**Background**

We are a small sheet-metal and machining shop that makes handling equipment and sells it through regional dealers. Their customers run parts stores and small-order warehouses, where people push totes between picking aisles and packing benches. They want a low autonomous mobile robot with a tote tray, which dealers can install and service themselves.

**Goals**

- Carry four Euro totes, 600 × 400 × 170 mm and 25 kg each (100 kg in all), lifted in and out by hand. Loaded height at most 750 mm.
- Reach 1.4 m/s laden, and stop on the level within 0.8 m of braking.
- Cross ramps of 5 %.
- Turn on the spot in a 1.9 m aisle and pass a 1.2 m opening.
- Work an 8-hour shift between charges, moving half the time.
- Read the code labels on customers' floors.

**Constraints**

- Detect people on all sides to ISO 3691-4, including someone lying down. An emergency stop must be in reach from every side.
- Stay put without power, yet allow staff to push a stopped robot away.
- On-board supply of 25.6 V. The existing docks have three level contacts, each 20 mm wide, at 14 mm pitch. The middle one is 105 mm above the floor. Allow 40 mm of sideways error.
- A dealer changes the battery with hand tools and the totes aboard.
- At most 200 kg without totes, for dealers' hoists.
- Indoor concrete floors, with wet patches and the odd spill from above.
- 100 robots a year. Production cost at most €20,000 each; tooling at most €80,000 in all.
- Two fitters do the final assembly.

---

**What the brief turns into**

1. **Working mass.** A budget of 150 kg empty would fall short, as the parts tally nearer 170 kg. I therefore state 170 and calculate with 170 + 100 = 270 kg, or 2,650 N.

2. **Drive axle in the middle.** Two driven wheels steer by their difference in speed. The body is 1,644 long over the bumpers, so it turns in a 1,644 circle. With the axle 550 aft, the nose would sweep a radius of 822 + 550 = 1,372, too much for a 1.9 m aisle.

3. **Totes in two stacks.** Four totes side by side need 1,200 × 800 and would cover the whole service hatch. Two stacks fit an 860 × 780 tray and reach 651. The tray leaves 84 between each tote's end and its wall, so hands reach the grips.

**Keeping the driven wheels on the floor**

4. **Four castors carry the load; springs press the drives down.** At the foot of a 5 % ramp, a wheel midway between castors 1,100 apart must drop 0.05 × 550 / 2 = 13.75. A rigid drive would hang in the air, so each has ±16 of travel. Two springs of 286 N, plus the drive's weight, put about 650 N on each tyre whatever the payload.

5. **Two 16 mm rods guide each drive.** The tyre's middle overhangs them by 63.5. Each rod has two ball bushes, 70 between centres: 650 × 63.5 / (2 × 70) = 295 N a bush at rest, and 1,600 at the worst, against 2,350 N static. The rods alone place the bridge over them. Its ledges float in slots and are tightened last, so weld errors don't bend the rods.

6. **Motor, reducer and grip.** The motor gives 0.95 × 20 × 0.9 = 17 N m at the wheel and 51 at peak; the reducer is rated for 51 peak. At 3,920 / 20 = 196 rpm a 152.4 tyre runs at 1.56 m/s. The ramp takes 2,650 × 0.05 × 0.0762 / 2 = 5 N m a wheel. Braking at 2 m/s² takes 270 × 2 × 0.0762 / 2 = 21 N m, and the tyre grips to 650 × 0.6 × 0.0762 = 30 N m.

7. **Reducer inside the wheel.** In line behind it, the reducer would push motor and brake about 47 further inboard, through the wheel well's inner wall. The hub runs on two 80 × 100 bearings on the outside of the housing. The tyre's middle lies within 1 mm of midway between them, so vehicle weight stays off the gears.

**Seeing people, and stopping**

8. **Four scanners.** Two on opposite corners would be cheaper. But each needs a slit round its corner, where stop pad, castor well and shell already compete for room. The end scanners look out level at 181. Each flank scanner looks 12° down from a groove and meets the floor about 1,000 out.

9. **Stops.** There is a latching pad at each corner and a mushroom at each end, one on the rear deck and one on the left of the nose border. The bumper edge guards docking at 0.1 m/s only: it needs 3 + 4 + 2.5 = 9.5 mm and stands 11 ahead of the metal. Whether its rubber yields that far, its maker's force curve must show.

10. **Power-off brakes.** Each gives 2 × 20 = 40 N m at the wheel, against 5 on the ramp. A key switch frees both from the battery's reserve, so a stopped robot can be pushed.

**Battery, boards and cables**

11. **The pack leaves sideways.** From above it would need tray and totes off. So it slides in a channel to a doorway in the left side wall, with 5 to spare each side and 7 above. The side cover has four screws and the near retainer two.

12. **Controls on one bare aluminium plate.** Amplifiers, computer and safety units are wired on the bench and go in together. Air enters at the nose slot, passes fan and plate, and leaves by the wheel wells. The label camera looks through a hole in the middle of the floor.

13. **Two cable trunks** run lengthwise through grommets and swing 52 inboard round the drives. Each drive's leads arch with slack for its travel. Cover leads have loops, so that a cover can be drawn out and unplugged.

14. **Water.** Castor wells are boxed in and the hatch has a sponge seal, because breaker and fuses lie under it.

**Frame and skin at 100 a year**

15. **Welded 3 mm S235.** Aluminium would be lighter, but 200 kg allows steel, which costs less and suits our laser and brake. Pads of 8 mm take the threads for castors, tray and lifting.

16. **Covers from sheet and extrusion.** The ends are arcs of R745 and R320, curved one way only, so 4 mm PC-ABS drapes over a form. Mould money goes only to the slot liner, groove backs, bezels and pads, whose hollows sheet can't make. Most pieces repeat when the robot is turned half round, which saves part types.

**How it is made**

- Frame and brackets: laser-cut and folded; the frame is then welded in a jig and powder coated.
- Drive housings, hubs, shafts: turned; carriages: milled from 6061 plate.
- Rims, skirts, bands, tray walls: 6063 extrusions, sawn, mitred or bent.
- Fascias and corner shells: cut flat, then draped hot.
- Deck, hatch, borders: 4 mm 5052, laser-cut and countersunk.
- Bought: motors, reducers, brakes, encoders, tyres, castors, bearings, battery, scanners, control units.

**Order for two fitters**

1. Weld and coat the frame; bolt on the castors; bond in mudguards and baffles.
2. Build each drive with its rods and bridge on the bench and lower it in. Tighten rods, ledge bolts, then bridge screws; set the springs.
3. Fit well walls, sensors, electronics plate, battery channel and harness.
4. Slide on the bonded end covers; fit side rims, deck, hatch and mats.
5. Bolt down the tray with its railing; slide in the battery; hang the side covers.

For service, the side covers give access to battery, main fuse and wheels. The front of the hatch stays clear of the tray.

**Check against the brief**

The changes named below aren't yet in the model that follows, and hold up its release.

- Four totes, 100 kg: met. Two castors alone bear 2 × 150 = 300 kg against 270, and the tray's bearers bend at 500 × 764 / 8 / 1,110 = 43 MPa, against 65 beside welds. Loaded height 651 of 750: met.
- 1.4 m/s: met by calculation, at 1.56. Stopping in 1.56² / (2 × 2) = 0.61 m: to be tested, as it needs a friction of 270 × 2 / (2 × 650) = 0.42. If wet floors give less, the speed must be held to 1.4, where 0.26 will do.
- 5 % ramp: travel met, 16 against 13.75; driving over it to be tested. At full droop a tyre bears only 450 N. The two then brake with 2 × 450 × 0.6 = 540 N, less 2,650 × 0.05 = 130 on the way down, which gives 410 / 270 = 1.5 m/s². From 1.56 m/s that would take 0.81 m, so the computer has still to be programmed to hold the robot to 1 m/s at every ramp's foot on its map, where it stops in 1 / (2 × 1.5) = 0.33 m. At a crest the drives push up with 2 × (650 + 2 × 6.2 × 13.75) = 1,640 N, about the empty robot's whole weight, so it may rock on them. Softer springs with the same fitted force are needed.
- Aisle and opening: met, at 1,644 of 1,900 and about 1,007 of 1,200 over the bumpers.
- Eight hours: missed. The pack allows 25.6 × 60 / 8 = 192 W on average. Electronics, lamps and held-off brakes take about 135 W, which leaves little for travel. At 2 % rolling resistance and 70 % efficiency, travel takes 2,650 × 0.02 × 1.4 / 0.7 = 106 W, or 53 averaged over the shift; 135 + 53 = 188 W leaves nothing for starts, ramps or ageing. A longer pack, which still passes the doorway, is needed. A measured run with starts and ramps has to give its capacity, with a share added for ageing; the lengths of pack and channel follow from that.
- Floor labels: to be tested.
- ISO 3691-4: to be tested. Within 66 of a flank the scan lies above 200, and the flanks have no contact edge. A test piece 200 thick, lying against a flank, has its top 100 out; there the scan is at 200 − 34 × tan 12° = 193 and just cuts it. A scanner skewed by (100 + 100 / cos 12° − 193) / 740 = 0.012, or 0.7 degrees, misses its round top at the flank's far end, so the stirrup needs a levelling adjustment. Then this must be tried along the whole flank.
- Emergency stops: in reach from every side, but too low. The pads are red on yellow bezels, as ISO 13850 asks for red. They are only 139 above the floor, so each end also has a mushroom at deck height. Its head, at 318, is still below the 600 that ISO 13850 recommends for hands, so both must move up onto posts. The front one stands 32 clear of the hatch's way out.
- Holding without power: met by calculation. The tyres slip before the brakes, at 450 × 0.6 × 0.0762 = 21 N m in full droop, against 5. Pushing away: to be tested, as the wheels then turn reducers and motors. The release needs charge in the battery's reserve; how long that feeds 2 × 15 W must be worked out.
- 25.6 V and dock: met. The 130 strips allow (130 − 20) / 2 = 55 of sideways error, against 40.
- Battery change with totes aboard: met, as a pack 200 × 165 passes a doorway 210 × 174.
- 200 kg: met on the tally; to be weighed.
- Wet floors and spills: to be tested. The deck's lifting holes have only loose mats over them and need plugs.
- Cost and tooling: not costed; quotes have to be added up against €20,000 and €80,000. The steel frame, draped covers, shared extrusions and half-turn symmetry serve them; four scanners work against them.
- Two fitters: the bench-built groups serve this; to be tried on the first robot.

design.py (build123d, millimetres) builds the pieces and their assembly, and ends with product, the parts list, where each made piece names the folder of its shop programs. Its other words: bodies: what moves as one, the first standing still; joins: how the copies of a body hold; joints: a tree, each at 0 in the pose drawn; holds_by: the pair that keeps a setting, or hand, or load; stops: copies that meet at the end of a range; couples: gears, screws, belts and cables; rolls: how it runs on the floor; springs: their two ends; cables: drawn only; order: each copy with the way it comes from, and how far; show: about six seconds of the product at work; along: threaded on before the wire is fixed; carries: the load of its use; yearly: how many are made in a year; spec: the ratings, loads, sizes and flows of such a product; drives: what moves each axis; tools: tool points with their payload; unit: two parts of one bought reducer or screw. Part 1 of 4:

FILE: design.py
"""Warehouse autonomous mobile robot: two sprung wheel drives, four castors and a railed tray for four totes.

x is forward, y to the left, z up; the origin is on the floor between the drive wheels.
Walls, drives, scanners, posts and all covers but the fascias and end borders repeat when the robot is turned half round.
"""
import functools
import math

from build123d import *


# ---- Plan of the body. s runs along the outline from the middle of an end, inset inward from it.
HALF_LENGTH, HALF_WIDTH, FLANK = 810, 500, 450
NOSE_R, CORNER_R = 745, 320
NOSE_CENTRE, CORNER_CENTRE = (HALF_LENGTH - NOSE_R, 0), (FLANK, HALF_WIDTH - CORNER_R)
NOSE_ANGLE = math.asin(CORNER_CENTRE[1] / (NOSE_R - CORNER_R))
NOSE_S = NOSE_R * NOSE_ANGLE
END_S = NOSE_S + CORNER_R * (math.pi / 2 - NOSE_ANGLE)
SEAM = 1.5
SIDE_LENGTH = 2 * (FLANK - SEAM)

# ---- Covers
SKIRT_Z, SILL_Z, BEAD_Z, PANEL_Z, RIM_Z, DECK_Z = 22, 50, 68, 200, 256, 278
APRON_T, SHELL_T, PANEL_T, HEM = 2, 4, 1.5, 14
BACK = APRON_T + SHELL_T  # inset of the faces to which the skins are bonded
GROOVE_Z, GROOVE_TIP = (207, 231), (518, 551)
GROOVE_DEPTH, GROOVE_T, GROOVE_LAP = 48, 2, 15.5  # a scanner looks along each flank through the groove
SCORE, ENGRAVED = (1, 0.8), 0.3  # width and depth of the fine seams in the skins; depth of an engraved one
SEAM_Z, SEAM_FOOT_R, SEAM_TOP_R = 84, 30, 70  # the slanted seams round into a level one across the nose, and above into one to each groove
SHELL_S = 350  # here the joint between fascia and shell drops behind the bright band; at the top it runs on past the lamp
CHEEK_S, CHEEK_R, CHEEK_FOOT_R = 566, 45, 28
SLOT_S, SLOT_Z, SLOT_H, SLOT_DEPTH, SLOT_END_R = 390, 165, 46, 13, (24, 18)
SLIT_H = 14  # the shaded top of the slot is open along its whole length, for the scanner
WINDOW_S, WINDOW_H, LINER_T, LINER_LAP = 125, 42, 3, 8
LAMP_S, LAMP_Z, SLANT = (110, 450), (221, 243), 0.55  # s along the strip's lower edge; run of the slanted seam a mm of rise
STOP_S, STOP_Z, POCKET, POCKET_DEPTH, POCKET_FLOOR, PAD = 488, 139, (120, 52), 24, 3, (88, 26)
PAD_PROUD, PAD_T, PAD_BEVEL = 8, 4, 2
STOP_TRAVEL, PAD_NECK, PAD_BACK, PLUNGER_D, PLUNGER_FLATS, CROSS_PIN_D, CROSS_PIN_Z = 4, (68, 14), 9, 10, 8, 3, -3
GUIDE_PIN, GUIDE_X, GUIDE_BOSS_D, GUIDE_PLAY = (6, 60), 28, 11, 0.2
PLINTH_Z, GUIDE_END = -PAD_BACK - STOP_TRAVEL - 0.5, PAD_PROUD - PAD_T - GUIDE_PIN[1]
SENSOR_S, SENSOR_Z, SENSOR_D = 615, 241, 8
BUMPER_S, CARRIER_S = 616, 604
LAMP_CHANNEL_S = (LAMP_S[0] - 15, LAMP_S[1] + 30)
BUMPER_LEAD, BUMPER_LEAD_D = (-180, 38), 5  # s and z of the hole for its cable
RIM_LAND = 30
# Sections of the extrusions as (inset, z)
RIM = [(0, RIM_Z), (0, 266, 4), (12, DECK_Z, 4), (RIM_LAND, DECK_Z), (RIM_LAND, 274), (44, 274), (44, 271), (27, 271), (27, 275),
       (13, 275), (3, 265), (3, 259), (9, 259), (9, 248), (BACK, 248), (BACK, RIM_Z)]
# The end covers hang on their borders; the skirt's leg passes 1.5 under the floor plate, with a lead-in
SKIRT = [(0, SILL_Z), (8, SKIRT_Z), (50, SKIRT_Z), (50, 23.5), (44, 25.5), (10.5, 25.5), (5, 44.5), (9, 47), (9, 64), (BACK, 64), (BACK, SILL_Z)]
GROOVE_OUTSIDE = (GROOVE_Z[0] - GROOVE_T, GROOVE_Z[1] + GROOVE_T)
GROOVE_MIDDLE, GROOVE_BACK = sum(GROOVE_Z) / 2, GROOVE_DEPTH + GROOVE_T
BAND_TOP, BAND_RIB = (5, RIM_Z - 0.5), (2, 14)  # the band is free of the rim; a rib on the groove's back lies on the side wall
BAND = [(APRON_T, BAND_TOP[1]), (APRON_T, GROOVE_Z[1]), (GROOVE_DEPTH, GROOVE_Z[1]), (GROOVE_DEPTH, GROOVE_Z[0]), (APRON_T, GROOVE_Z[0]),
        (APRON_T, PANEL_Z + 1), (BACK, PANEL_Z + 1), (BACK, 186), (8, 186), (8, GROOVE_OUTSIDE[0]), (GROOVE_BACK, GROOVE_OUTSIDE[0]),
        *[(GROOVE_BACK + i * BAND_RIB[0], GROOVE_MIDDLE + k * BAND_RIB[1] / 2) for i, k in ((0, -1), (1, -1), (1, 1), (0, 1))],
        (GROOVE_BACK, GROOVE_OUTSIDE[1]), (BAND_TOP[0], GROOVE_OUTSIDE[1]), BAND_TOP]
BAND_WINDOW, BAND_NOTCH = 160, (88, 9)  # the back's opening; length and inset of the notches round the scanner's hood
# Band, panel and skirt come off as one: four screws deep in the groove, then down off the skirt's pegs
BAND_SCREWS, SIDE_COVER_DROP = [(x, GROOVE_MIDDLE) for x in (-395, -108, 108, 395)], 5
CARRIER = [(1, 46.5), (-1, 46.5), (4, 29), (-1, 29, 2), (-1, SKIRT_Z, 3), (8, SKIRT_Z)]
BUMPER = [(-1, 46.5), (-12, 46.5, 5), (-12, 29, 5), (4, 29)]
LAMP_CHANNEL = [(BACK, -15), (8, -15), (8, -10), (16, -10), (16, 10), (8, 10), (8, 15), (BACK, 15), (BACK, 8), (14, 8), (14, -8), (BACK, -8)]
LED_STRIP = [(10, -6), (14, -6), (14, 6), (10, 6)]
CONTROL_Z, BUTTON_S, CHARGE_WINDOW = 100, (205, 245), (144, 44)  # on the tail
ISOLATOR_S, ISOLATOR_INSET, ISOLATOR_OPENING, ISOLATOR_FEET = -140, 24, 58, [(-38, 18), (-38, -18)]  # sunk behind the tail
ISOLATOR_STUD_X, ISOLATOR_DEPTH = 13, 55
RELEASE_S, SWITCH_HOLE = -ISOLATOR_S, 22.3  # the key switch that frees the brakes; IEC 60947-5-1 hole
SWITCH_NOTCH = (3.2, 24.1)  # IEC 60947-5-1 key notch, so that a switch can't turn: width, and size over hole and notch
SWITCH_LUG, SWITCH_LUG_AT = (2.8, 3, 2.5), (0, 11.2)  # on the neck of both switches
CONTROL_HOLES = [(ISOLATOR_S, ISOLATOR_OPENING), (RELEASE_S, ISOLATOR_OPENING), *[(s, 19.3) for s in BUTTON_S]]

# ---- Deck
DECK_T, MAT_T = 4, 2
DECK_FLANK, DECK_INSET, MAT_INSET = 400, 125, 90
HATCH_X, HATCH_R, HATCH_HUB_R = 325, 265, 95
MAT_SEAM, MAT_SEAM_Y, SECTOR, SECTORS = 1, 160, 37, 4  # the seams of the mats; angle and number of the hatch's front sectors
BORDER_SCORE = (0.6, ENGRAVED)  # the line across the middle of an end border
INNER_NUT, OUTER_NUT = (110, 120), (422, 290)  # screws on the cross-members
INNER_SCREWS = [(-INNER_NUT[0], side * INNER_NUT[1]) for side in (1, -1)]
OUTER_SCREWS = [(end * OUTER_NUT[0], side * OUTER_NUT[1]) for end in (1, -1) for side in (1, -1)]
HATCH_SCREWS, HATCH_LEDGE, FINGER_HOLE = [(575, 25), (575, -25)], (56, 76, 34), (520, 25)  # ahead of the tray; x and diameter of the hole
TONGUE, TONGUE_X = (32, 80), 64
HATCH_SEAL, HATCH_GAP = (4, 4), 3  # the sponge strip round the hatch is squeezed by a quarter
HATCH_PLATE_R = HATCH_R + SEAM - HATCH_GAP
FINGER_CUP, FINGER_CUP_T, FINGER_CUP_FLANGE = (38, 16), 2, 54  # bore and depth
FLANK_SCREWS = [(x, 358) for x in (-270, -105, 105, 270)]
DECK_SCREWS = [(x, side * y) for x, y in FLANK_SCREWS for side in (1, -1)] + INNER_SCREWS + OUTER_SCREWS
MUSHROOM_AT, LEGEND = (-560, 0), (60, 1)  # the emergency stop behind the tray and its yellow disc
NOSE_MUSHROOM_AT = (650, 320)  # the one ahead of the tray, 32 clear of the hatch's way out
SIDE_BORDER_SCREWS = [(x, 392) for x in (-385, -130, 130, 385)]  # under the edge of the mat
CORNER_SCREW, NOSE_SCREW = (468, 385), (647, 90)
END_BORDER_SCREWS = [(x, side * y) for x, y in (CORNER_SCREW, NOSE_SCREW) for side in (1, -1)]
SKIRT_SCREW_INSET, SKIRT_SCREW_S, SKIRT_SCREW_X = 36, (-620, -220, 220, 620), (-360, 0, 360)
SKIRT_HOLE = 10  # a screw's head stands in it as a peg, and leaves the skirt free in height

# ---- Tray and totes
TRAY, TRAY_Z, TRAY_FLOOR_Z, TRAY_T, TRAY_LEDGE = (860, 780), (304, 358), 324, 3, (48, 4)
BEARER, BEARER_Y = (30, 20, 2), 150
POST, POST_X, POST_Z, POST_SCREW_Z = 20, (416, -340), (DECK_Z + 1, 400), (334, 347)
POST_Y = TRAY[1] / 2 - TRAY_T + POST / 2
POST_PLACES = [(x, POST_Y) for x in POST_X]
FOOT_D, FOOT_BORE, FOOT_OPENING, FOOT_Y = 20, 10, 24, 356  # beside each post a foot is welded under the tray, and bolted down from above
FOOT_PLACES = [(x, FOOT_Y) for x in (POST_X[0] - 4, POST_X[1])]
FEET = [(k * x, k * y) for k in (1, -1) for x, y in FOOT_PLACES]
POST_PAD, POST_RIB_OFFSET, POST_RIB_FOOT, WASHER = (40, 32), 15, 50, (8.4, 16, 1.6)
POST_RIB_X = [x + math.copysign(POST_RIB_OFFSET, x) for x, _ in FOOT_PLACES]
RAIL_D, RAIL_Z, RAIL_HOLE, RAIL_COLLAR = 14, 387, 14.3, (19, 5)
RAIL_FLAT, RAIL_TAPPED = (2, 18), 12  # depth and length of the flats by which the cross rail lies on the rails' ends
RAIL_LENGTH = 2 * POST_X[0] + POST
CROSS_RAIL_X, CROSS_RAIL_LENGTH = RAIL_FLAT[0] - (RAIL_LENGTH + RAIL_D) / 2, 2 * POST_Y + RAIL_D + 2
TOTE, TOTE_X, TOTE_NEST, TOTE_RIB, TOTE_LID_Z = (400, 600, 170), 220, 16, 14, 150  # Euro container
TOTE_GRIP, TOTE_NIB_Z = (115, 52), 112

# ---- Welded frame
SHEET, SHEET_R, LIGHT_SHEET, PLATE = 3, 3, 2, 8
FLOOR_Z, FLOOR_INSET = 30, 22
FRAME_Z = DECK_Z - DECK_T
WALL_Y, WALL_X, WALL_FLANGE = 445, 490, 100
WHEEL_WINDOW, WHEEL_WINDOW_Z, WHEEL_NOTCH = (170, 166), 152, (164, 57)  # a wheel comes out sideways, a whole drive upward
DOORWAY, FUSE_WINDOW, FUSE_WINDOW_AT = (210, 174), (76, 142), (400, 129)  # behind the left cover they lead to battery and main fuse
INNER_X, OUTER_X, END_X = 130, 447, 620  # the faces toward the middle
INNER_FLANGE, OUTER_FLANGE, END_FLANGE = (32, 320), (45, 660), 80
TRUNK_Y, TRUNK_Z, GROMMET_D, GROMMET_BORE = 230, 222, 55, 47
JOG, JOG_X = 52, (45, 100)  # each trunk swings inboard round a drive
DRIVE_LEADS_AT = (235, 155)  # y and z of the grommet for a drive's own leads
FAN_Z, FAN_BORE, FAN_PITCH = 130, 76, 71.5
LIFT_PAD, LIFT_Y, LIFT_OPENING = (58, 50), 290, 40
LIFT_AT = (OUTER_X + SHEET + LIFT_PAD[0] / 2, LIFT_Y)  # clear of the tray, under openings in the deck
RIB_Y, RIB_L, GUSSET_Y, GUSSET_L = 308, 100, 272, 62
BAFFLE, BAFFLE_AT = (394, 220, 1), (242, 150)
CASTOR_AT, CASTOR_H, CASTOR_D, CASTOR_TRAIL, CASTOR_BOLTS = (550, 260), 128, 100, 38, (60, 80)
WELL, CASTOR_PAD, CASTOR_OPENING, MUDGUARD_T = 200, (90, 110), 188, 2
FLANGE_Z, WELL_TOP = FRAME_Z - SHEET, CASTOR_H + PLATE + SHEET
END_WIDTH = 2 * (CASTOR_AT[1] - SHEET) - WELL
WELL_WALL_Y, WELL_WALL_H, WELL_WALL_SCREWS = 197, 140, [(-90, 177), (90, 177)]

# ---- Wheel drive; its z runs outboard from the outer face of the carriage
WHEEL_D, TYRE_W, TRACK, RATIO = 152.4, 50, 720, 20
AXLE_Z = WHEEL_D / 2
HUB_D, HUB_Z, HUB_PCD, CAP_T, OUTPUT_PCD = 128, (13, 66), 114, 6, 31.5
HUB_LIP, TYRE_Z = HUB_D + 6, HUB_Z[1] - TYRE_W - 0.5  # the tyre lies between the lip of the hub and the cap
DRIVE_Y = TRACK / 2 - TYRE_W / 2 - TYRE_Z
WHEEL_BEARING, WHEEL_BEARING_Z, SEAL_D = (80, 100, 10), (24, 46), 85  # 61816
CLIP_Z = WHEEL_BEARING_Z[1] + WHEEL_BEARING[2]
CLIP_GROOVE, BUSH_GROOVE = (76.5, 2.65), (29.4, 1.3)  # DIN 471 80 and DIN 472 28
CARRIAGE_T, GLAND_Z, GLAND, MOTOR_CABLE_D = 46, -31, (20, 25, 27), 12  # GLAND: thread, flats and height
ROTOR_BEARING, ROTOR_BEARING_Z = (12, 28, 8), (4, -CARRIAGE_T - 4)  # 6001
STATOR_D, STACK_Z, MAGNET_BORE = 70, (-24, -6), 40
REDUCER_D, REDUCER_Z, REDUCER_PCD = 64, 16, 52
CAN_D, FLANGE_D, FLANGE_T, DRIVE_PCD, SPIGOT_D = 84, 112, 10, 98, 76
BRAKE_Z, BRAKE_L, BRAKE_PCD = -CARRIAGE_T - FLANGE_T, 32, 66
ENCODER_Z = BRAKE_Z - BRAKE_L
BRAKE_LEAD_Z, ENCODER_LEAD_Z, ENCODER_SCREW_Z, SHAFT_END = BRAKE_Z - 18, ENCODER_Z - 8, ENCODER_Z - 16, ENCODER_Z - 19.5
KEY, KEY_DEPTH, KEY_Z, KEY_SHAFT = (3, 10), 1.8, (24, BRAKE_Z - 7), 10  # DIN 6885 A 3 x 3 x 10
SLIP, PUSH = 0.04, 0.02  # play of a spigot, and of a bearing ring that is pushed home (H7, g6)
JOURNAL_PRESS, KEY_PRESS, TYRE_PRESS = 0.01, 0.02, 0.09  # m5, P9, and on the hub
WAVE_WASHER = (23, 27.6, 0.3, 1.4)  # bore, outside, sheet and working height; it is 3.4 high when free
BRAKE_LEAD_D, ENCODER_LEAD_D = 3, 4
LEAD_GROMMET, LEAD_GROMMET_Y, LEAD_SLOT, LEAD_LIP = (48, 13, 2), 41, 7, 2  # the rubber strip and its height over the axle; the cover's slot and lips
LEAD_IN = 0.5

# ---- Suspension
TRAVEL = 16  # the foot of a 5 % ramp takes 13.75
ROD_D, ROD_X, ROD_Z, ROD_SUNK, ROD_TAPPED = 16, 84, (FLOOR_Z + PLATE, 240), 4, 17  # ROD_Z: from pad to bridge
ROD_Y = DRIVE_Y - CARRIAGE_T / 2
ROD_COLLAR, COLLAR_PRESS = (38, 7), 0.03
DROOP_RING, BUMP_RING, RING_BORE = (ROD_COLLAR[0], 6), (ROD_COLLAR[0], 8), ROD_D + 1
CARRIAGE_Z = (ROD_Z[0] + ROD_COLLAR[1] + DROOP_RING[1] + TRAVEL, ROD_Z[1] - BUMP_RING[1] - TRAVEL)
TOWER, SADDLE_Z, CARRIAGE_LOBE = 38, 128, 48
CARRIAGE_L = 2 * ROD_X + TOWER
# Two LM16LUU end to end on each rod take the wheel's overhang as a couple: 290 N each at rest, 1600 N at the worst, of 2350 N static
BUSH, BUSH_CLIP_T, BUSH_RELIEF = (28, 70), 1.2, (28.2, 12)
BUSH_RECESS = (CARRIAGE_Z[1] - CARRIAGE_Z[0]) / 2 - BUSH[1]
# 6.2 N/mm and 286 N fitted: with the drive's weight a tyre bears 650 N, and 450 N at full droop
SPRING_D, SPRING_WIRE, SPRING_COILS, SPRING_FITTED, SPRING_FREE = 40, 4, 9, 74, 120
SPRING_X, SPRING_POCKET = 35, (SPRING_D + 1, 3)
SPRING_Z = SADDLE_Z - SPRING_POCKET[1]
SEAT_Z, SEAT_FLANGE, SEAT_SPIGOT, SEAT_SOCKET = SPRING_Z + SPRING_FITTED, (SPRING_D, 8), (31, 10), (10.2, 5)
JACK, JACKS = (10, 60), [(SPRING_X, 0), (-SPRING_X, 0)]
BRIDGE, BRIDGE_SCREWS, LEDGE, ROD_PAD = (254, 40, 12), (236, 22), (20, 64, 20), (40, 40)
# The rods alone place the bridge. Its ledges follow it, 3 up or down in slots of the cross-members and 1 each way in its holes, and are
# tightened last, so that no error of the weldment bends the rods. On faces masked from the coat, each holds 2700 N, against 1300 N at a 2 g bump.
BRIDGE_HOLE, LEDGE_SLOT, LEDGE_BOLTS = 8, (12, 8), 44
LEDGE_Z = ROD_Z[1] - LEDGE[2] / 2
FLANGE_BOLT = (10, 6.6, 14.2, 1.1)  # DIN 6921 M6: flats, head, flange and its edge

# ---- Sensors and electrics
SHELF_Z, SHELF, SHELF_LEG, SHELF_BOLTS = (131, 249), (162, 100), 45, (70, 28)  # SHELF_BOLTS: apart, below the shelf
SHELF_HOLE_X, SHELF_HOLE_Y = (713, 775), 30
SCANNER_X = sum(SHELF_HOLE_X) / 2
SCANNER, SCAN_PLANE, SCANNER_PLUG_Z, SCANNER_BACK_HOLES = (80, 80, 50), 68, 30, (44, 24)
# A flank's scanner looks down over the groove's lip. From 66 beside the flank its plane is under the 200 of the lying test piece of ISO 3691-4;
# it is 146 high on the turning circle, and meets the floor 1000 from the flank.
FLANK_SCANNER, SCAN_TILT = (290, 453, 224), 12  # the centre of its scan
STIRRUP, STIRRUP_FOOT, STIRRUP_SCREWS, STIRRUP_Z = 92, 28, (126, 28), 176
SCANNER_WINDOW, SCANNER_WINDOW_Z = (STIRRUP + 12, 100), 195
CORNER_BOX, CORNER_BOX_X, CORNER_BOX_HOLES = (44, 88, 22), 72, [(0, 53), (0, -53)]  # on a castor well, outward of its middle
CHARGE_X, CHARGE_BLOCK, STRIP, STRIP_PITCH, STRIP_SUNK, STRIP_SCREW_Y = 764, (34, 150, 52), (8, 130, 10), 14, 7, 45
TERMINAL_D, TERMINAL_FLANGE = 8, (11, 2)
CHARGE_Z = SHELF_Z[0] - CHARGE_BLOCK[2] / 2
CAMERA_BRIDGE, CAMERA_BRIDGE_SCREWS, CAMERA_SCREWS = (130, 110, 80), (90, 150), 36
BOARD, BOARD_HOLES, BOARD_STANDOFF = (110, 80, 1.6), (100, 70), 10
BOARD_Z = FLOOR_Z + CAMERA_BRIDGE[2] + BOARD_STANDOFF
BOARD_PLUGS = {"supply": (-34, 32), "bus": (-19, 32), "fan": (-4, 32), "sounder": (9, 32), "left lamp": (22, 32), "right lamp": (35, 32),
               "computer": (-33, -32), "sensor 1": (-15, -32), "sensor 2": (1, -32), "sensor 3": (17, -32), "sensor 4": (33, -32)}
BAY_X, BATTERY_AT = 260, (-244, 60)  # the middles of the electronics and of the battery
BATTERY, BATTERY_TOE, BATTERY_SKID = (200, 400, 165), (14, 12), 6  # BATTERY_TOE: reach, and height of its tip
BATTERY_Z, BATTERY_PLAY = FLOOR_Z + LIGHT_SHEET, 1
BATTERY_BOX_Y, BATTERY_BOX_H = (-270, WALL_Y - 5 - BATTERY_AT[1]), 30  # its ends, from the battery's middle like its screws and the retainers
RETAINER, RETAINER_Y, RETAINER_SLOPE = (170, 32, 40), 232, 45  # length, foot and lip
RETAINER_HOLES = [(k * 50, 18) for k in (1, -1)]
RETAINER_SCREWS = [(x, k * (RETAINER_Y + y)) for k in (1, -1) for x, y in RETAINER_HOLES]
BATTERY_BOX_SCREWS = [(x, BATTERY_BOX_Y[1] - 20) for x, _ in RETAINER_HOLES]  # their heads pass between the skids
CUSHION, CUSHION_Y = (160, 14, 6), 31  # CUSHION_Y: its middle, up the lip
FUSE_AT, FUSE_H, FUSE_HOLES, FUSE_SOCKETS = (-382, 290), 28, [(0, 43), (0, -43)], {"in": (0, 20), "out": (0, -20)}
PANEL, PANEL_SCREWS, SPACER_H = (236, 680, 5), [(x, y) for x in (-60, 60) for y in (-330, 330)] + [(0, 0)], 10
PANEL_TOP = FLOOR_Z + SPACER_H + PANEL[2]
DIN_X, DIN_LENGTH, DIN_H, DIN_SCREW_Y = 195, 430, 7.5, (-206, 206)  # EN 60715, 35 x 7.5
BREAKER_RAIL_AT, BREAKER_RAIL_LENGTH, BREAKER_RAIL_SCREW_Y = (535, 85), 130, (-50, 50)  # on the floor, under the free part of the hatch
# Units with screw ears: case, and where each copy stands
EARED = {"Servo amplifier": ((220, 76, 41), [(BAY_X, 272), (BAY_X, -272)]), "Computer": ((100, 170, 55), [(320, -115)]),
         "Router": ((80, 100, 30), [(320, 55)]), "Brake resistor": ((90, 50, 25), [(320, 170)])}
EAR, EAR_T = 12, 3
# Units on the rails: case, and y
RAILED = {"Safety controller": ((100, 135, 95), -105), "Converter": ((100, 40, 100), -12), "Contactor": ((85, 45, 85), 38, 88),
          "Minus terminal": ((85, 45, 50), 140), "Brake relay": ((85, 20, 65), 186, -186), "Fuse panel": ((90, 60, 55), 75), "Breaker": ((85, 36, 70), 126)}
UNDER_HATCH = ("Fuse panel", "Breaker")
SOCKET_H = 8

CLEAR = {3: 3.4, 4: 4.5, 5: 5.5, 6: 6.6, 8: 9, 12: 13.5}
CLINCH = {4: (5.4, 7.9), 5: (6.4, 8.7)}  # hole and body of a self-clinching nut
SINK = 2.24  # head of an ISO 10642 screw, in diameters
UP = (Align.CENTER, Align.CENTER, Align.MIN)
DOWN = (Align.CENTER, Align.CENTER, Align.MAX)


# ======== Shared features

def outline(points, plane=Plane.XY):
    """A polygon on a plane; a third number rounds that corner."""
    with BuildSketch() as sketch:
        with BuildLine():
            Polyline(*[p[:2] for p in points], close=True)
        make_face()
        for p in points:
            if len(p) > 2:
                fillet(sketch.vertices().sort_by_distance((*p[:2], 0))[0], p[2])
    return plane * sketch.sketch.face()


def folded(path, t, r, plane):
    """The section of a sheet whose middle follows path, with bends of inside radius r."""
    points = [Vector(*p) for p in path]
    ways = [(b - a).normalized() for a, b in zip(points, points[1:])]
    lefts = [Vector(-w.Y, w.X) * (t / 2) for w in ways]
    sides = []
    for side in (1, -1):
        bends = [(*tuple(p + (a + b) * (side / (1 + a.dot(b) / a.dot(a))))[:2], r if a.cross(b).Z * side > 0 else r + t)
                 for p, a, b in zip(points[1:], lefts, lefts[1:])]
        sides.append([tuple(points[0] + lefts[0] * side)[:2], *bends, tuple(points[-1] + lefts[-1] * side)[:2]])
    return outline(sides[0] + sides[1][::-1], plane)


def hat(width, height, foot):
    """The section of a strap in light sheet that stands on two feet; width and height are outside."""
    y, z = (width - LIGHT_SHEET) / 2, LIGHT_SHEET / 2
    return folded([(-y - foot, z), (-y, z), (-y, height - z), (y, height - z), (y, z), (y + foot, z)], LIGHT_SHEET, LIGHT_SHEET, Plane.YZ)


def chamfered(points):
    """A closed (diameter, z) profile in which a third number chamfers that corner."""
    out = []
    for k, p in enumerate(points):
        if len(p) == 2:
            out.append(p)
            continue
        for q in (points[k - 1], points[(k + 1) % len(points)]):
            part = p[2] / math.hypot((q[0] - p[0]) / 2, q[1] - p[1])
            out.append((p[0] + (q[0] - p[0]) * part, p[1] + (q[1] - p[1]) * part))
    return out


def turned(points):
    """Revolves a (diameter, z) profile about z."""
    revolve(outline([(d / 2, z) for d, z in chamfered(points)], Plane.XZ), Axis.Z)


def ring(bore, d, z0, z1):
    turned([(bore, z0), (d, z0), (d, z1), (bore, z1)])


def grid(dx, dy, at=(0, 0)):
    return [(at[0] + i * dx / 2, at[1] + j * dy / 2) for i, j in ((1, 1), (-1, 1), (-1, -1), (1, -1))]


def circle_of(d, count, start=0):
    return [(d / 2 * math.cos(a), d / 2 * math.sin(a)) for a in (math.radians(start + 360 * k / count) for k in range(count))]


def way_out(place, *points):
    return [(place * Pos(*p)).position for p in points]


def holes(points, d, plane=Plane.XY, depth=None, mode=Mode.SUBTRACT):
    """Holes square to a plane: right through, or to a depth below it."""
    with Locations(*[plane.location * Pos(*p) for p in points]):
        Cylinder(d / 2, depth or 2000, align=DOWN if depth else Align.CENTER, mode=mode)


def blind_threads(points, d, pitch, plane, depth):
    """Tapped holes, drilled three pitches deeper than the thread."""
    holes(points, d, plane, depth)
    holes(points, d - pitch, plane, depth + 3 * pitch)


def countersunk(points, plane, d=5):
    with Locations(*[plane.location * Pos(*p) for p in points]):
        CounterSinkHole(CLEAR[d] / 2, SINK * d / 2, depth=6, counter_sink_angle=90)


def windows(points, size, plane, radius=15):
    for p in points:
        extrude(outline([(*corner, radius) for corner in grid(*size, p)], plane), 20, both=True, mode=Mode.SUBTRACT)


def slab(size, radius, z0, z1, mode=Mode.ADD, at=(0, 0)):
    """A block with round upright corners."""
    extrude(outline([(*corner, radius) for corner in grid(*size[:2], at)], Plane.XY.offset(z0)), z1 - z0, dir=(0, 0, 1), mode=mode)


def wall(s, z=0, inset=0):
    """The tangent plane of the front end at s: x along the outline, y up, z outward."""
    if abs(s) <= NOSE_S:
        (x, y), r, a = NOSE_CENTRE, NOSE_R, s / NOSE_R
    else:
        x, y, r = CORNER_CENTRE[0], math.copysign(CORNER_CENTRE[1], s), CORNER_R
        a = math.copysign(NOSE_ANGLE + (abs(s) - NOSE_S) / CORNER_R, s)
    out = Vector(math.cos(a), math.sin(a))
    return Plane(Vector(x, y, z) + out * (r - inset), (-out.Y, out.X, 0), out)


def across(s):
    """The plane of a section at s: x is the inset, y the height."""
    return Plane(wall(s).origin, -wall(s).z_dir, wall(s).x_dir)


def swept(section, s0, s1, mode=Mode.ADD):
    """Runs an (inset, z) section round the front end."""
    s0, s1 = sorted((s0, s1))
    stations = [s0, *[s for s in (-NOSE_S, NOSE_S) if s0 < s < s1], s1]
    with BuildPart() as run:
        for a, b in zip(stations, stations[1:]):
            r = NOSE_R if abs(a + b) / 2 < NOSE_S else CORNER_R
            revolve(outline(section, across(a)), Axis(wall((a + b) / 2, 0, r).origin, (0, 0, 1)), math.degrees((b - a) / r))
    add(run.part, mode=mode)


def layer(inset0, inset1, z0, z1):
    return [(inset0, z0), (inset1, z0), (inset1, z1), (inset0, z1)]


def pierce(s, points):
    """Cuts a polygon, drawn on the tangent plane at s, through a skin."""
    extrude(outline(points, wall(s)), 25, both=True, mode=Mode.SUBTRACT)


def plan(inset, flank=FLANK):
    """The outline of the body, set in and with flanks of another length."""
    stations = (-END_S, -(END_S + NOSE_S) / 2, -NOSE_S, 0, NOSE_S, (END_S + NOSE_S) / 2, END_S)
    front = [wall(s, 0, inset).origin + Vector(flank - FLANK, 0) for s in stations]
    with BuildSketch() as sketch:
        with BuildLine():
            for end in (front, [-p for p in front]):
                for k in (0, 2, 4):
                    ThreePointArc(*end[k:k + 3])
                Line(end[-1], -end[0])
        make_face()
    return sketch.sketch.face()


def plate(face, t, mode=Mode.ADD):
    extrude(face, t, dir=(0, 0, 1), mode=mode)


END_SKIRT_SCREWS = [tuple(wall(s, 0, SKIRT_SCREW_INSET).origin)[:2] for s in SKIRT_SCREW_S]
SIDE_SKIRT_SCREWS = [(x, HALF_WIDTH - SKIRT_SCREW_INSET) for x in SKIRT_SCREW_X]
SWITCH_FEET = [Rot(0, 0, 180) * Plane(wall(s, FLOOR_Z, ISOLATOR_INSET).origin, wall(s).z_dir, (0, 0, 1)).location for s in (ISOLATOR_S, RELEASE_S)]
ISOLATOR_SCREWS = [tuple((foot * Pos(*p)).position)[:2] for foot in SWITCH_FEET for p in ISOLATOR_FEET]
BREAKER_RAIL_SCREWS = [(BREAKER_RAIL_AT[0], BREAKER_RAIL_AT[1] + y) for y in BREAKER_RAIL_SCREW_Y]
FUSE_SCREWS = [(FUSE_AT[0] + x, FUSE_AT[1] + y) for x, y in FUSE_HOLES]
FLOOR_NUTS = ([(k * x, k * y) for k in (1, -1) for x, y in WELL_WALL_SCREWS] + grid(*CAMERA_BRIDGE_SCREWS)
              + [(BATTERY_AT[0] + x, BATTERY_AT[1] + y) for x, y in BATTERY_BOX_SCREWS + RETAINER_SCREWS]
              + ISOLATOR_SCREWS + FUSE_SCREWS + BREAKER_RAIL_SCREWS + [(BAY_X + x, y) for x, y in PANEL_SCREWS])


# ======== End covers

def seam_s(z):
    return LAMP_S[1] + SLANT * (z - LAMP_Z[0])


def cut_seam(side):
    """The slanted gap between fascia and corner shell, which rounds off at its foot."""
    middle, top, mitre = seam_s(SLOT_Z), RIM_Z + 10, math.tan(math.atan(1 / SLANT) / 2)
    inner, outer = ([(SHELL_S - d, SILL_Z - 5), (SHELL_S - d, SEAM_Z + d), (seam_s(SEAM_Z) - mitre * d, SEAM_Z + d, SEAM_FOOT_R - d),
                     (seam_s(top) - mitre * d, top + d)] for d in (SEAM / 2, -SEAM / 2))
    loft([outline([(side * (CORNER_R - inset) * math.tan((s - middle) / CORNER_R), *rest) for s, *rest in inner + outer[::-1]], wall(side * middle, 0, inset))
          for inset in (0, 20)], ruled=True, mode=Mode.SUBTRACT)


def largest(part):
    return part.solids().sort_by(SortBy.VOLUME)[-1]


def cut_slot():
    """A level opening at the height of the scanner; its ends lean like the seams."""
    low, high, run = SLOT_Z - SLOT_H / 2, SLOT_Z + SLOT_H / 2, SLANT * SLOT_H
    swept(layer(-5, 30, low, high), 34 - SLOT_S, SLOT_S - 34, Mode.SUBTRACT)
    for k in (1, -1):
        pierce(k * SLOT_S, [(-k * 42, low), (k * (10 - run), low, SLOT_END_R[0]), (k * 10, high, SLOT_END_R[1]), (-k * 42, high)])


def score(s, z):
    """A fine level seam across the nose."""
    swept(layer(0, APRON_T + SCORE[1], z, z + SCORE[0]), -s, s, Mode.SUBTRACT)


def cut_lamp_end(side, toward):
    """Cuts away what lies inboard (toward = -1) or outboard (1) of an amber strip's slanted inner end."""
    run = side * SLANT * (LAMP_Z[1] - LAMP_Z[0])
    pierce(side * LAMP_S[0], [(0, LAMP_Z[0]), (run, LAMP_Z[1]), (side * toward * 30, LAMP_Z[1]), (side * toward * 30, LAMP_Z[0])])


@functools.cache
def fascia():
    with BuildPart() as skin:
        swept(layer(APRON_T, BACK, SILL_Z, RIM_Z), -seam_s(RIM_Z) - 10, seam_s(RIM_Z) + 10)
        cut_slot()
        for side in (1, -1):
            cut_seam(side)
            swept(layer(-5, 30, *LAMP_Z), side * (LAMP_S[0] + 20), side * (LAMP_S[1] + 30), Mode.SUBTRACT)
            cut_lamp_end(side, 1)
    return largest(skin.part)


LAMP_SCORE, CHIN_SCORE = (LAMP_S[0] + 3, LAMP_Z[0]), (SHELL_S, SEAM_Z - SCORE[0] / 2)
SHELL_SCORE_Z = GROOVE_Z[0] + SCORE[0] / 2
SHELL_SCORE_S = seam_s(SHELL_SCORE_Z)
SHELL_SCORE = [(-SLANT * 40, SHELL_SCORE_Z - 40), (0, SHELL_SCORE_Z), (GROOVE_TIP[0] + 5 - SHELL_SCORE_S, SHELL_SCORE_Z)]  # on the tangent plane there


def make_nose_fascia():
    with BuildPart() as skin:
        add(fascia())
        score(*LAMP_SCORE)
        score(*CHIN_SCORE)
    return skin.part


def tail_blank():
    with BuildPart() as skin:
        add(fascia())
        low, high = CHARGE_Z - CHARGE_WINDOW[1] / 2, CHARGE_Z + CHARGE_WINDOW[1] / 2
        swept(layer(-5, 30, low, high), 10 - CHARGE_WINDOW[0] / 2, CHARGE_WINDOW[0] / 2 - 10, Mode.SUBTRACT)
        for side in (1, -1):
            pierce(side * CHARGE_WINDOW[0] / 2, [(-side * 15, low), (0, low, 6), (0, high, 6), (-side * 15, high)])
    return skin.part


def make_tail_fascia():  # with lamps like the nose's
    with BuildPart() as skin:
        add(tail_blank())
        for s, d in CONTROL_HOLES:
            holes([(0, 0)], d, wall(s, CONTROL_Z), 20)
    return skin.part


@functools.cache
def corner_shell():
    with BuildPart() as skin:
        swept(layer(APRON_T, BACK, SILL_Z, RIM_Z), SHELL_S - 10, END_S)
        cut_seam(1)
        run = (GROOVE_TIP[1] - GROOVE_TIP[0]) / 2
        swept(layer(-5, 30, *GROOVE_Z), GROOVE_TIP[1] + 5, END_S + 5, Mode.SUBTRACT)
        pierce(GROOVE_TIP[0] + run, [(-run, GROOVE_Z[0]), (run + 15, GROOVE_Z[0]), (run + 15, GROOVE_Z[1]), (run, GROOVE_Z[1], 12)])
        low, high = STOP_Z - POCKET[1] / 2, STOP_Z + POCKET[1] / 2
        half = POCKET[0] / 2 + 1.6  # the opening narrows toward the inside of the bend
        swept(layer(-5, 30, low, high), STOP_S - half + 15, STOP_S + half - 15, Mode.SUBTRACT)
        for side in (1, -1):
            pierce(STOP_S + side * half, [(-side * 22, low), (0, low, 10), (0, high, 10), (-side * 22, high)])
        holes([(0, 0)], SENSOR_D + 0.3, wall(SENSOR_S, SENSOR_Z), 20)
    return largest(skin.part)


@functools.cache
def make_left_corner_shell():
    with BuildPart() as seam:
        extrude(folded(SHELL_SCORE, SCORE[0], SEAM_TOP_R, wall(SHELL_SCORE_S)), 25, both=True)
        holes([CORNER_CENTRE], 2 * (CORNER_R - APRON_T - ENGRAVED))
    with BuildPart() as skin:
        add(corner_shell())
        add(seam.part, mode=Mode.SUBTRACT)
    return skin.part


def make_right_corner_shell():
    with BuildPart() as skin:
        mirror(make_left_corner_shell(), Plane.XZ)
    return skin.part


@functools.cache
def make_left_lens():
    with BuildPart() as lens:
        swept(layer(APRON_T, BACK, LAMP_Z[0] + 0.3, LAMP_Z[1] - 0.3), LAMP_S[0] - 5, LAMP_S[1] + 25)
        run = SLANT * (LAMP_Z[1] - LAMP_Z[0])
        pierce(LAMP_S[0] + 0.6, [(0, LAMP_Z[0]), (run, LAMP_Z[1]), (-30, LAMP_Z[1]), (-30, LAMP_Z[0])])
        cut_seam(1)
    return largest(lens.part)


def make_right_lens():
    with BuildPart() as lens:
        mirror(make_left_lens(), Plane.XZ)
    return lens.part


def make_lamp_channel():
    with BuildPart() as channel:
        swept(LAMP_CHANNEL, *LAMP_CHANNEL_S)
    return channel.part


def make_led_strip():
    with BuildPart() as strip:
        swept(LED_STRIP, LAMP_S[0] - 15, LAMP_S[1] + 15)
        swept(layer(10, 26, -6, 6), LAMP_S[0] - 30, LAMP_S[0] - 17)  # plug
        swept(LED_STRIP, LAMP_S[0] - 20, LAMP_S[0] - 10)
    return strip.part


def groove_channel(more):
    """The groove's section about z = 0, with draft and grown by more, as it runs straight on from the flank."""
    half, y = (GROOVE_Z[1] - GROOVE_Z[0]) / 2 + more, HALF_WIDTH - GROOVE_DEPTH - more
    with BuildPart() as channel:
        extrude(outline([(y, 1 - half), (HALF_WIDTH, -half), (HALF_WIDTH, half), (y, half - 1)], Plane.YZ.offset(FLANK)), CORNER_R, dir=(1, 0, 0))
    return channel.part


def groove_blank():
    with BuildPart() as blank:
        add(groove_channel(GROOVE_T))
        holes([CORNER_CENTRE], 2 * (CORNER_R - BACK), mode=Mode.INTERSECT)
        swept(layer(BACK, BACK + GROOVE_T, -GROOVE_LAP, GROOVE_LAP), GROOVE_TIP[0] - 12, END_S)  # bonding flange
        split(bisect_by=Plane((FLANK, HALF_WIDTH, 0), z_dir=(50, 1, 0)))
    return blank.part


def make_groove_back():
    """The glossy groove where it runs out round a corner: its back goes straight on, so that the flank's scanner sees past."""
    with BuildPart() as back:
        add(groove_blank())
        add(groove_channel(0), mode=Mode.SUBTRACT)
    return back.part


def make_apron():
    """Two silver cheeks and the bright band between them."""
    with BuildPart() as apron:
        swept(layer(0, APRON_T, SILL_Z, PANEL_Z), -END_S, END_S)
        top = PANEL_Z + 10
        swept(layer(-5, 30, BEAD_Z, top), 35 - CHEEK_S, CHEEK_S - 35, Mode.SUBTRACT)
        for k in (1, -1):
            pierce(k * CHEEK_S, [(-45 * k, BEAD_Z), (0, BEAD_Z, CHEEK_FOOT_R), (0, PANEL_Z, CHEEK_R), (50 * k, PANEL_Z), (50 * k, top), (-45 * k, top)])
    return apron.part


def make_end_rim():
    with BuildPart() as rim:
        swept(RIM, -END_S, END_S)
    return rim.part


def make_end_skirt():
    with BuildPart() as skirt:
        swept(SKIRT, -END_S, END_S)
        holes(END_SKIRT_SCREWS, SKIRT_HOLE)
        holes([(0, 0)], BUMPER_LEAD_D, wall(*BUMPER_LEAD), 12)
    return skirt.part


def make_bumper_carrier():
    with BuildPart() as carrier:
        swept(CARRIER, -CARRIER_S, CARRIER_S)
        holes([(0, 0)], BUMPER_LEAD_D, wall(*BUMPER_LEAD), 12)
    return carrier.part


def make_bumper():
    with BuildPart() as edge:
        swept(BUMPER, -BUMPER_S - 5, BUMPER_S + 5)
        for k in (1, -1):
            pierce(k * BUMPER_S, [(-11 * k, 28), (0, 28, 9), (0, 47.5, 9), (-11 * k, 47.5), (-11 * k, 55), (15 * k, 55), (15 * k, 20), (-11 * k, 20)])
    return edge.part


def make_tail_border():
    with BuildPart() as border:
        plate(plan(RIM_LAND + 0.5), DECK_T)
        plate(plan(DECK_INSET - 1, DECK_FLANK), DECK_T, Mode.SUBTRACT)
        split(bisect_by=Plane.YZ.offset(FLANK))
        countersunk(END_BORDER_SCREWS, Plane.XY.offset(DECK_T))
        with Locations((HALF_LENGTH, 0, DECK_T)):
            Box(HALF_LENGTH, *BORDER_SCORE, align=DOWN, mode=Mode.SUBTRACT)
    return border.part


def make_nose_border():
    """Like the tail's, with a hole for the front mushroom."""
    with BuildPart() as border:
        add(make_tail_border())
        holes([NOSE_MUSHROOM_AT], SWITCH_HOLE)
    return border.part


def scallop(half, more):
    """The hollow of the slot about z = 0, grown by more; it runs out toward both ends."""
    sections = []
    for s in (half * k / 28 for k in range(-28, 29)):
        fade = max(0, (abs(s) - SLOT_S + 70) / 80)
        with BuildSketch() as section:
            with Locations((BACK - 1, 0)):
                Ellipse((SLOT_DEPTH + 1) * (1 - 0.85 * fade ** 2) + more, SLOT_H / 2 + 0.5 + more, rotation=180)
        sections.append(across(s) * section.sketch.face())
    with BuildPart() as hollow:
        loft(sections)
    return hollow.part


def scanner_window():
    with BuildPart() as window:
        with BuildSketch(wall(0)):
            SlotOverall(2 * WINDOW_S, WINDOW_H)
        extrude(amount=-50, taper=2)
    return window.part


def liner_blank():
    low, high, end = -SLOT_H / 2 - LINER_LAP, SLOT_H / 2 - SLIT_H, SLOT_S + LINER_LAP
    with BuildPart() as blank:
        add(scallop(SLOT_S + 1 + LINER_T, LINER_T))
        swept(layer(BACK, 40, low, high), -end, end, Mode.INTERSECT)
        swept(layer(BACK, BACK + LINER_T, low, high), -end, end)  # bonding flange
    return blank.part


def make_slot_liner():
    """The scoop in the slot. The scanner looks out over its upper edge."""
    with BuildPart() as liner:
        add(liner_blank())
        add(scallop(SLOT_S + 1, 0), mode=Mode.SUBTRACT)
        add(scanner_window(), mode=Mode.SUBTRACT)
    return liner.part


def corner_drum(inset):
    """The round of a corner, seen from its tangent plane."""
    return Solid.make_cylinder(CORNER_R - inset, 200, Plane((0, -100, -CORNER_R), (1, 0, 0), (0, 1, 0)))


def rounded(size, more, radius, z):
    return outline([(*p, radius) for p in grid(size[0] + more, size[1] + more)], Plane.XY.offset(z))


GUIDES = [(GUIDE_X, 0), (-GUIDE_X, 0)]
POCKET_BOTTOM = (POCKET[0] - 5, PAD[1] + 10)


def pegs(points, d, z0, z1, mode=Mode.ADD):
    """Round bosses or cores, which narrow by their draft from z0 to z1."""
    with BuildSketch() as feet:
        with Locations(*points):
            Circle(d / 2)
    extrude(Plane.XY.offset(z0) * feet.sketch, z1 - z0, taper=0.6, mode=mode)


def bezel_pocket():
    with BuildPart() as plinth:
        loft([rounded(PAD, 1, 5.5, -POCKET_DEPTH), rounded(PAD, 0, 5, PLINTH_Z)])
        loft([rounded(PAD, -3.6, 3.2, -POCKET_DEPTH), rounded(PAD, -3, 3.5, PLINTH_Z)], mode=Mode.SUBTRACT)
        pegs(GUIDES, GUIDE_BOSS_D, -POCKET_DEPTH, PLINTH_Z)
    with BuildPart() as pocket:
        loft([rounded(POCKET, -4, 8, 0), rounded(POCKET_BOTTOM, 0, 6, -POCKET_DEPTH)])
        fillet(pocket.faces().sort_by(Axis.Z)[0].edges(), 1)
        add(plinth.part, mode=Mode.SUBTRACT)
        holes([(0, 0)], 16.3, Plane.XY.offset(-10), 30, Mode.ADD)
        pegs(GUIDES, GUIDE_PIN[0] - 0.2, PLINTH_Z, GUIDE_END)
    return pocket.part


def bezel_blank():
    with BuildPart() as cup:
        loft([rounded(POCKET, 1, 10.5, 0), rounded(POCKET_BOTTOM, 3.5, 8, -POCKET_DEPTH - POCKET_FLOOR)])
        add(corner_drum(BACK + 1), mode=Mode.INTERSECT)
    with BuildPart() as blank:
        extrude(rounded(POCKET, 14, 12, 0), 25, dir=(0, 0, -1))  # bonding flange
        add(corner_drum(BACK), mode=Mode.INTERSECT)
        loft([rounded(POCKET, -0.8, 9.6, 0), rounded(POCKET, -0.2, 9.9, -16)])
        add(corner_drum(1), mode=Mode.INTERSECT)
        add(corner_drum(BACK + 2), mode=Mode.SUBTRACT)
        add(cup.part)
        pegs(GUIDES, GUIDE_BOSS_D, -POCKET_DEPTH, GUIDE_END)
    return blank.part


def make_bezel():
    """The pocket of a stop pad. The pad's pins run 42 long in its bosses: at mu 0.3 a push would have to be 70 off centre to jam."""
    with BuildPart() as bezel:
        add(bezel_blank())
        add(bezel_pocket(), mode=Mode.SUBTRACT)
        holes(GUIDES, GUIDE_PIN[0] + GUIDE_PLAY)
    return bezel.part


def plunger_section(play, z0, z1, mode=Mode.ADD):
    with BuildSketch() as section:
        Circle((PLUNGER_D + play) / 2)
        Rectangle(PLUNGER_D + 2, PLUNGER_FLATS + play, mode=Mode.INTERSECT)
    plate(Plane.XY.offset(z0) * section.sketch.face(), z1 - z0, mode)


NECK_Z = PAD_PROUD - PAD_T


def pad_blank():
    with BuildPart() as blank:
        with BuildSketch(Plane.XY.offset(NECK_Z)):
            RectangleRounded(*PAD, 5)
        extrude(amount=PAD_T, taper=1.5)
        chamfer(blank.faces().sort_by(Axis.Z)[-1].edges(), PAD_BEVEL)
        with BuildSketch(Plane.XY.offset(NECK_Z)):
            SlotOverall(*PAD_NECK)
        extrude(amount=-PAD_BACK - NECK_Z, taper=1)
    return blank.part


def pad_hollows():
    with BuildPart() as hollows:
        with BuildSketch(Plane.XY.offset(-PAD_BACK)):
            Circle(PLUNGER_D / 2 + 0.4)  # the socket has play, so that the plunger takes no side load
            Rectangle(PLUNGER_D + 2, PLUNGER_FLATS + 0.8, mode=Mode.INTERSECT)
            with GridLocations(GUIDE_X + 2, 0, 2, 1):
                RectangleRounded(15, PAD_NECK[1] - 5, 2)
            with Locations(*GUIDES):
                Circle(GUIDE_PIN[0] / 2 + 0.17)
        extrude(amount=PAD_BACK + NECK_Z, taper=0.6)
    return hollows.part


def make_stop_pad():
    """A bevelled head on a neck: it stands proud for a palm or a sole, and the fingers pull it out again from behind its ends."""
    with BuildPart() as pad:
        add(pad_blank())
        add(pad_hollows(), mode=Mode.SUBTRACT)
        holes([(0, CROSS_PIN_Z)], CROSS_PIN_D, Plane.XZ)
    return pad.part


# ======== Side covers, about the outer face of the left flank

SIDE = Plane((0, 0, 0), (0, -1, 0), (-1, 0, 0))


def straight(section):
    extrude(outline(section, SIDE), SIDE_LENGTH / 2, both=True)


def make_side_rim():
    with BuildPart() as rim:
        straight(RIM)
    return rim.part


def make_side_band():
    with BuildPart() as band:
        straight(BAND)
        x, edge = FLANK_SCANNER[0], -GROOVE_DEPTH + 0.5
        with Locations((x, edge, GROOVE_OUTSIDE[0])):
            Box(BAND_WINDOW, 10, 40, align=(Align.CENTER, Align.MAX, Align.MIN), mode=Mode.SUBTRACT)
        with Locations((x, -BAND_NOTCH[1], GROOVE_OUTSIDE[0])):
            Box(BAND_NOTCH[0], GROOVE_DEPTH, 40, align=(Align.CENTER, Align.MAX, Align.MIN), mode=Mode.SUBTRACT)
        holes(BAND_SCREWS, CLEAR[5], Plane.XZ)
    return band.part


def make_side_skirt():
    with BuildPart() as skirt:
        straight(SKIRT)
        holes([(x, -SKIRT_SCREW_INSET) for x in SKIRT_SCREW_X], SKIRT_HOLE)
    return skirt.part


def make_side_panel():
    """Flat, with an open hem above and below."""
    height = PANEL_Z - SILL_Z
    with BuildPart() as panel:
        with BuildSketch(SIDE):
            with Locations((BACK / 2, SILL_Z + height / 2)):
                SlotOverall(height, BACK, rotation=90)
                SlotOverall(height - 2 * PANEL_T, BACK - 2 * PANEL_T, rotation=90, mode=Mode.SUBTRACT)
                Rectangle(BACK, height - 2 * HEM, align=(Align.MIN, Align.CENTER), mode=Mode.SUBTRACT)
        extrude(amount=SIDE_LENGTH / 2, both=True)
    return panel.part

def make_side_border():
    with BuildPart() as border:
        straight(layer(RIM_LAND + 0.5, DECK_INSET - 1, 0, DECK_T))
        countersunk([(x, y - HALF_WIDTH) for x, y in SIDE_BORDER_SCREWS], Plane.XY.offset(DECK_T))
    return border.part


# ======== Deck

HATCH_HOLES = [(x - HATCH_X, y) for x, y in HATCH_SCREWS]


def make_deck():
    with BuildPart() as deck:
        plate(plan(DECK_INSET, DECK_FLANK), DECK_T)
        holes([(HATCH_X, 0)], 2 * (HATCH_R + SEAM))
        holes(grid(2 * LIFT_AT[0], 2 * LIFT_Y), LIFT_OPENING)
        holes(FEET, FOOT_OPENING)
        holes([MUSHROOM_AT], SWITCH_HOLE)
        countersunk(DECK_SCREWS, Plane.XY.offset(DECK_T))
    return deck.part


def mat_between(x0, x1, y0, y1):
    """A piece of the deck's mat. The mats lie loose and cover the screws and the lifting points; they are textured on both faces."""
    plate(plan(MAT_INSET, DECK_FLANK), MAT_T)
    holes([(HATCH_X, 0)], 2 * (HATCH_R + 2 * SEAM))
    plate(outline(grid(x1 - x0 - MAT_SEAM, y1 - y0 - MAT_SEAM, ((x0 + x1) / 2, (y0 + y1) / 2))), MAT_T, Mode.INTERSECT)


def make_deck_mat():
    with BuildPart() as mat:
        mat_between(-HALF_LENGTH, FLANK, -HALF_WIDTH, HALF_WIDTH)
        windows([(k * x, k * (y + POST / 2)) for x, y in POST_PLACES for k in (1, -1)], (POST + 3, 2 * POST + 3), Plane.XY, 1)
        holes(FEET, FOOT_OPENING)
        holes([MUSHROOM_AT], LEGEND[0] + 2)
    return mat.part


def make_nose_mat():
    with BuildPart() as mat:
        mat_between(FLANK, HALF_LENGTH, 0, MAT_SEAM_Y)
    return mat.part


def make_corner_mat():
    with BuildPart() as mat:
        mat_between(FLANK, HALF_LENGTH, MAT_SEAM_Y, HALF_WIDTH)
    return mat.part


def make_hatch():
    """Two screws hold it ahead of the tray and a tongue behind. It is tipped up by the finger hole and drawn out forward under the tray."""
    with BuildPart() as hatch:
        Cylinder(HATCH_PLATE_R, DECK_T, align=UP)
        countersunk(HATCH_HOLES, Plane.XY.offset(DECK_T))
        holes([(FINGER_HOLE[0] - HATCH_X, 0)], FINGER_HOLE[1])
    return hatch.part


def make_hatch_seal():
    """Stuck round the hatch's edge, and drawn free; its round back leads it into the deck."""
    back = HATCH_PLATE_R + HATCH_SEAL[0]
    with BuildPart() as seal:
        revolve(outline([(HATCH_PLATE_R, 0), (back, 0, 1.5), (back, HATCH_SEAL[1], 1.5), (HATCH_PLATE_R, HATCH_SEAL[1])], Plane.XZ), Axis.Z)
    return seal.part


def make_finger_cup():
    """Closes the finger hole from below."""
    (bore, depth), t = FINGER_CUP, FINGER_CUP_T
    with BuildPart() as cup:
        turned([(0, -depth), (bore, -depth, 2), (bore, 0), (FINGER_CUP_FLANGE, 0), (FINGER_CUP_FLANGE, -t), (bore + 2 * t, -t), (bore + 2 * t, -depth - t, 3), (0, -depth - t)])
    return cup.part


def make_hatch_tongue():
    with BuildPart() as tongue:
        slab(TONGUE, 8, 0, SHEET)
    return tongue.part


def wedge(angle, mode):
    """Keeps or cuts a sector of a mat about +x."""
    x, y = (2 * HATCH_R * f(math.radians(angle / 2)) for f in (math.cos, math.sin))
    tip = MAT_SEAM / 2 / math.sin(math.radians(angle / 2)) * (1 if mode == Mode.INTERSECT else -1)
    plate(outline([(tip, 0), (tip + x, -y), (4 * HATCH_R, 0), (tip + x, y)]), MAT_T, mode)


def make_hatch_mat():
    with BuildPart() as mat:
        ring(2 * (HATCH_HUB_R + SEAM), 2 * HATCH_R, 0, MAT_T)
        wedge(SECTORS * SECTOR, Mode.SUBTRACT)
    return mat.part


def make_hatch_sector():
    with BuildPart() as mat:
        ring(2 * (HATCH_HUB_R + SEAM), 2 * HATCH_R, 0, MAT_T)
        wedge(SECTOR, Mode.INTERSECT)
    return mat.part


def make_hatch_hub():
    with BuildPart() as hub:
        Cylinder(HATCH_HUB_R, MAT_T, align=UP)
    return hub.part


# ======== Tray and totes

TRAY_WALL = [(0, TRAY_Z[0]), (2 * TRAY_T, TRAY_Z[0]), (2 * TRAY_T, TRAY_FLOOR_Z - TRAY_LEDGE[1]), (TRAY_LEDGE[0], TRAY_FLOOR_Z - TRAY_LEDGE[1]),
             (TRAY_LEDGE[0], TRAY_FLOOR_Z), (2 * TRAY_T, TRAY_FLOOR_Z), (2 * TRAY_T, TRAY_Z[1]), (0, TRAY_Z[1]), (0, TRAY_Z[1] - TRAY_T),
             (TRAY_T, TRAY_Z[1] - TRAY_T), (TRAY_T, TRAY_Z[0] + TRAY_T), (0, TRAY_Z[0] + TRAY_T)]
POST_SCREWS = [(x, z) for x in POST_X for z in POST_SCREW_Z]
END_FOOT_HOLE, SIDE_FOOT_HOLE = (-FOOT_Y, FOOT_PLACES[0][0] - TRAY[0] / 2), (FOOT_PLACES[1][0], FOOT_Y - TRAY[1] / 2)
POST_GROOVES, POST_GROOVE = (TRAY_Z[0] + TRAY_T / 2, TRAY_Z[1] - TRAY_T / 2), (4, 3.5)


def tray_wall(length):
    """A mitred length of the tray's profile, along x with its lips on y = 0."""
    extrude(outline(TRAY_WALL, SIDE), length / 2, both=True)
    plate(outline([(-length / 2 - 1, 1), (length / 2 + 1, 1), (0, -length / 2)]), TRAY_Z[1] + 1, Mode.INTERSECT)


def make_tray_side():
    with BuildPart() as side:
        tray_wall(TRAY[0])
        holes(POST_SCREWS, CLEAR[5], Plane.XZ)
        holes([SIDE_FOOT_HOLE], FOOT_BORE)
    return side.part


def make_tray_end():
    with BuildPart() as end:
        tray_wall(TRAY[1])
        holes([END_FOOT_HOLE], FOOT_BORE)
    return end.part


def make_tray_floor():
    with BuildPart() as floor:
        slab([size - 4 * TRAY_T - 4 for size in TRAY], 8, 0, TRAY_T)
        holes(FEET, FOOT_BORE)
    return floor.part


def make_tray_bearer():
    width, height, t = BEARER
    with BuildPart() as bearer:
        with BuildSketch(Plane.YZ):
            Rectangle(width, height)
            Rectangle(width - 2 * t, height - 2 * t, mode=Mode.SUBTRACT)
        extrude(amount=TRAY[0] / 2 - TRAY_LEDGE[0], both=True)
    return bearer.part


def make_post():
    """Carries a rail. It is screwed to the tray on the bench; the lips of the tray's wall lie in its two grooves and keep it upright."""
    low, high = POST_Z
    with BuildPart() as post:
        Box(POST, POST, high - low, align=UP)
        with Locations(*[(0, -POST / 2, z - low) for z in POST_GROOVES]):
            Box(POST, 2 * POST_GROOVE[1], POST_GROOVE[0], mode=Mode.SUBTRACT)
        blind_threads([(0, z - low) for z in POST_SCREW_Z], 5, 0.8, Plane.XZ.offset(POST / 2), 11)
        holes([(0, RAIL_Z - low)], RAIL_HOLE, Plane.YZ)
        holes([(0, 0)], 5, Plane.XY.offset(high - low), high - RAIL_Z)
    return post.part


FOOT_H = TRAY_FLOOR_Z - TRAY_LEDGE[1] - FRAME_Z


def make_post_foot():
    return make_sleeve(FOOT_BORE, FOOT_D, FOOT_H)


def make_rail():
    with BuildPart() as rail:
        Cylinder(RAIL_D / 2, RAIL_LENGTH, rotation=(0, 90, 0))
        chamfer(rail.edges().filter_by(GeomType.CIRCLE), 1)
        blind_threads([(0, 0)], 5, 0.8, SIDE.offset(RAIL_LENGTH / 2), RAIL_TAPPED)
    return rail.part


def make_cross_rail():
    """Closes the railing behind; it lies along x with its flats down."""
    depth, length = RAIL_FLAT
    with BuildPart() as rail:
        Cylinder(RAIL_D / 2, CROSS_RAIL_LENGTH, rotation=(0, 90, 0))
        with Locations(*[(k * CROSS_RAIL_LENGTH / 2, 0, depth - RAIL_D / 2) for k in (1, -1)]):
            Box(2 * length, RAIL_D, RAIL_D, align=DOWN, mode=Mode.SUBTRACT)
        holes([(POST_Y, 0), (-POST_Y, 0)], CLEAR[5])
        countersunk([(POST_Y, 0), (-POST_Y, 0)], Plane.XY.offset(RAIL_D / 2))
    return rail.part


def make_rail_collar():
    return make_sleeve(RAIL_HOLE, *RAIL_COLLAR)
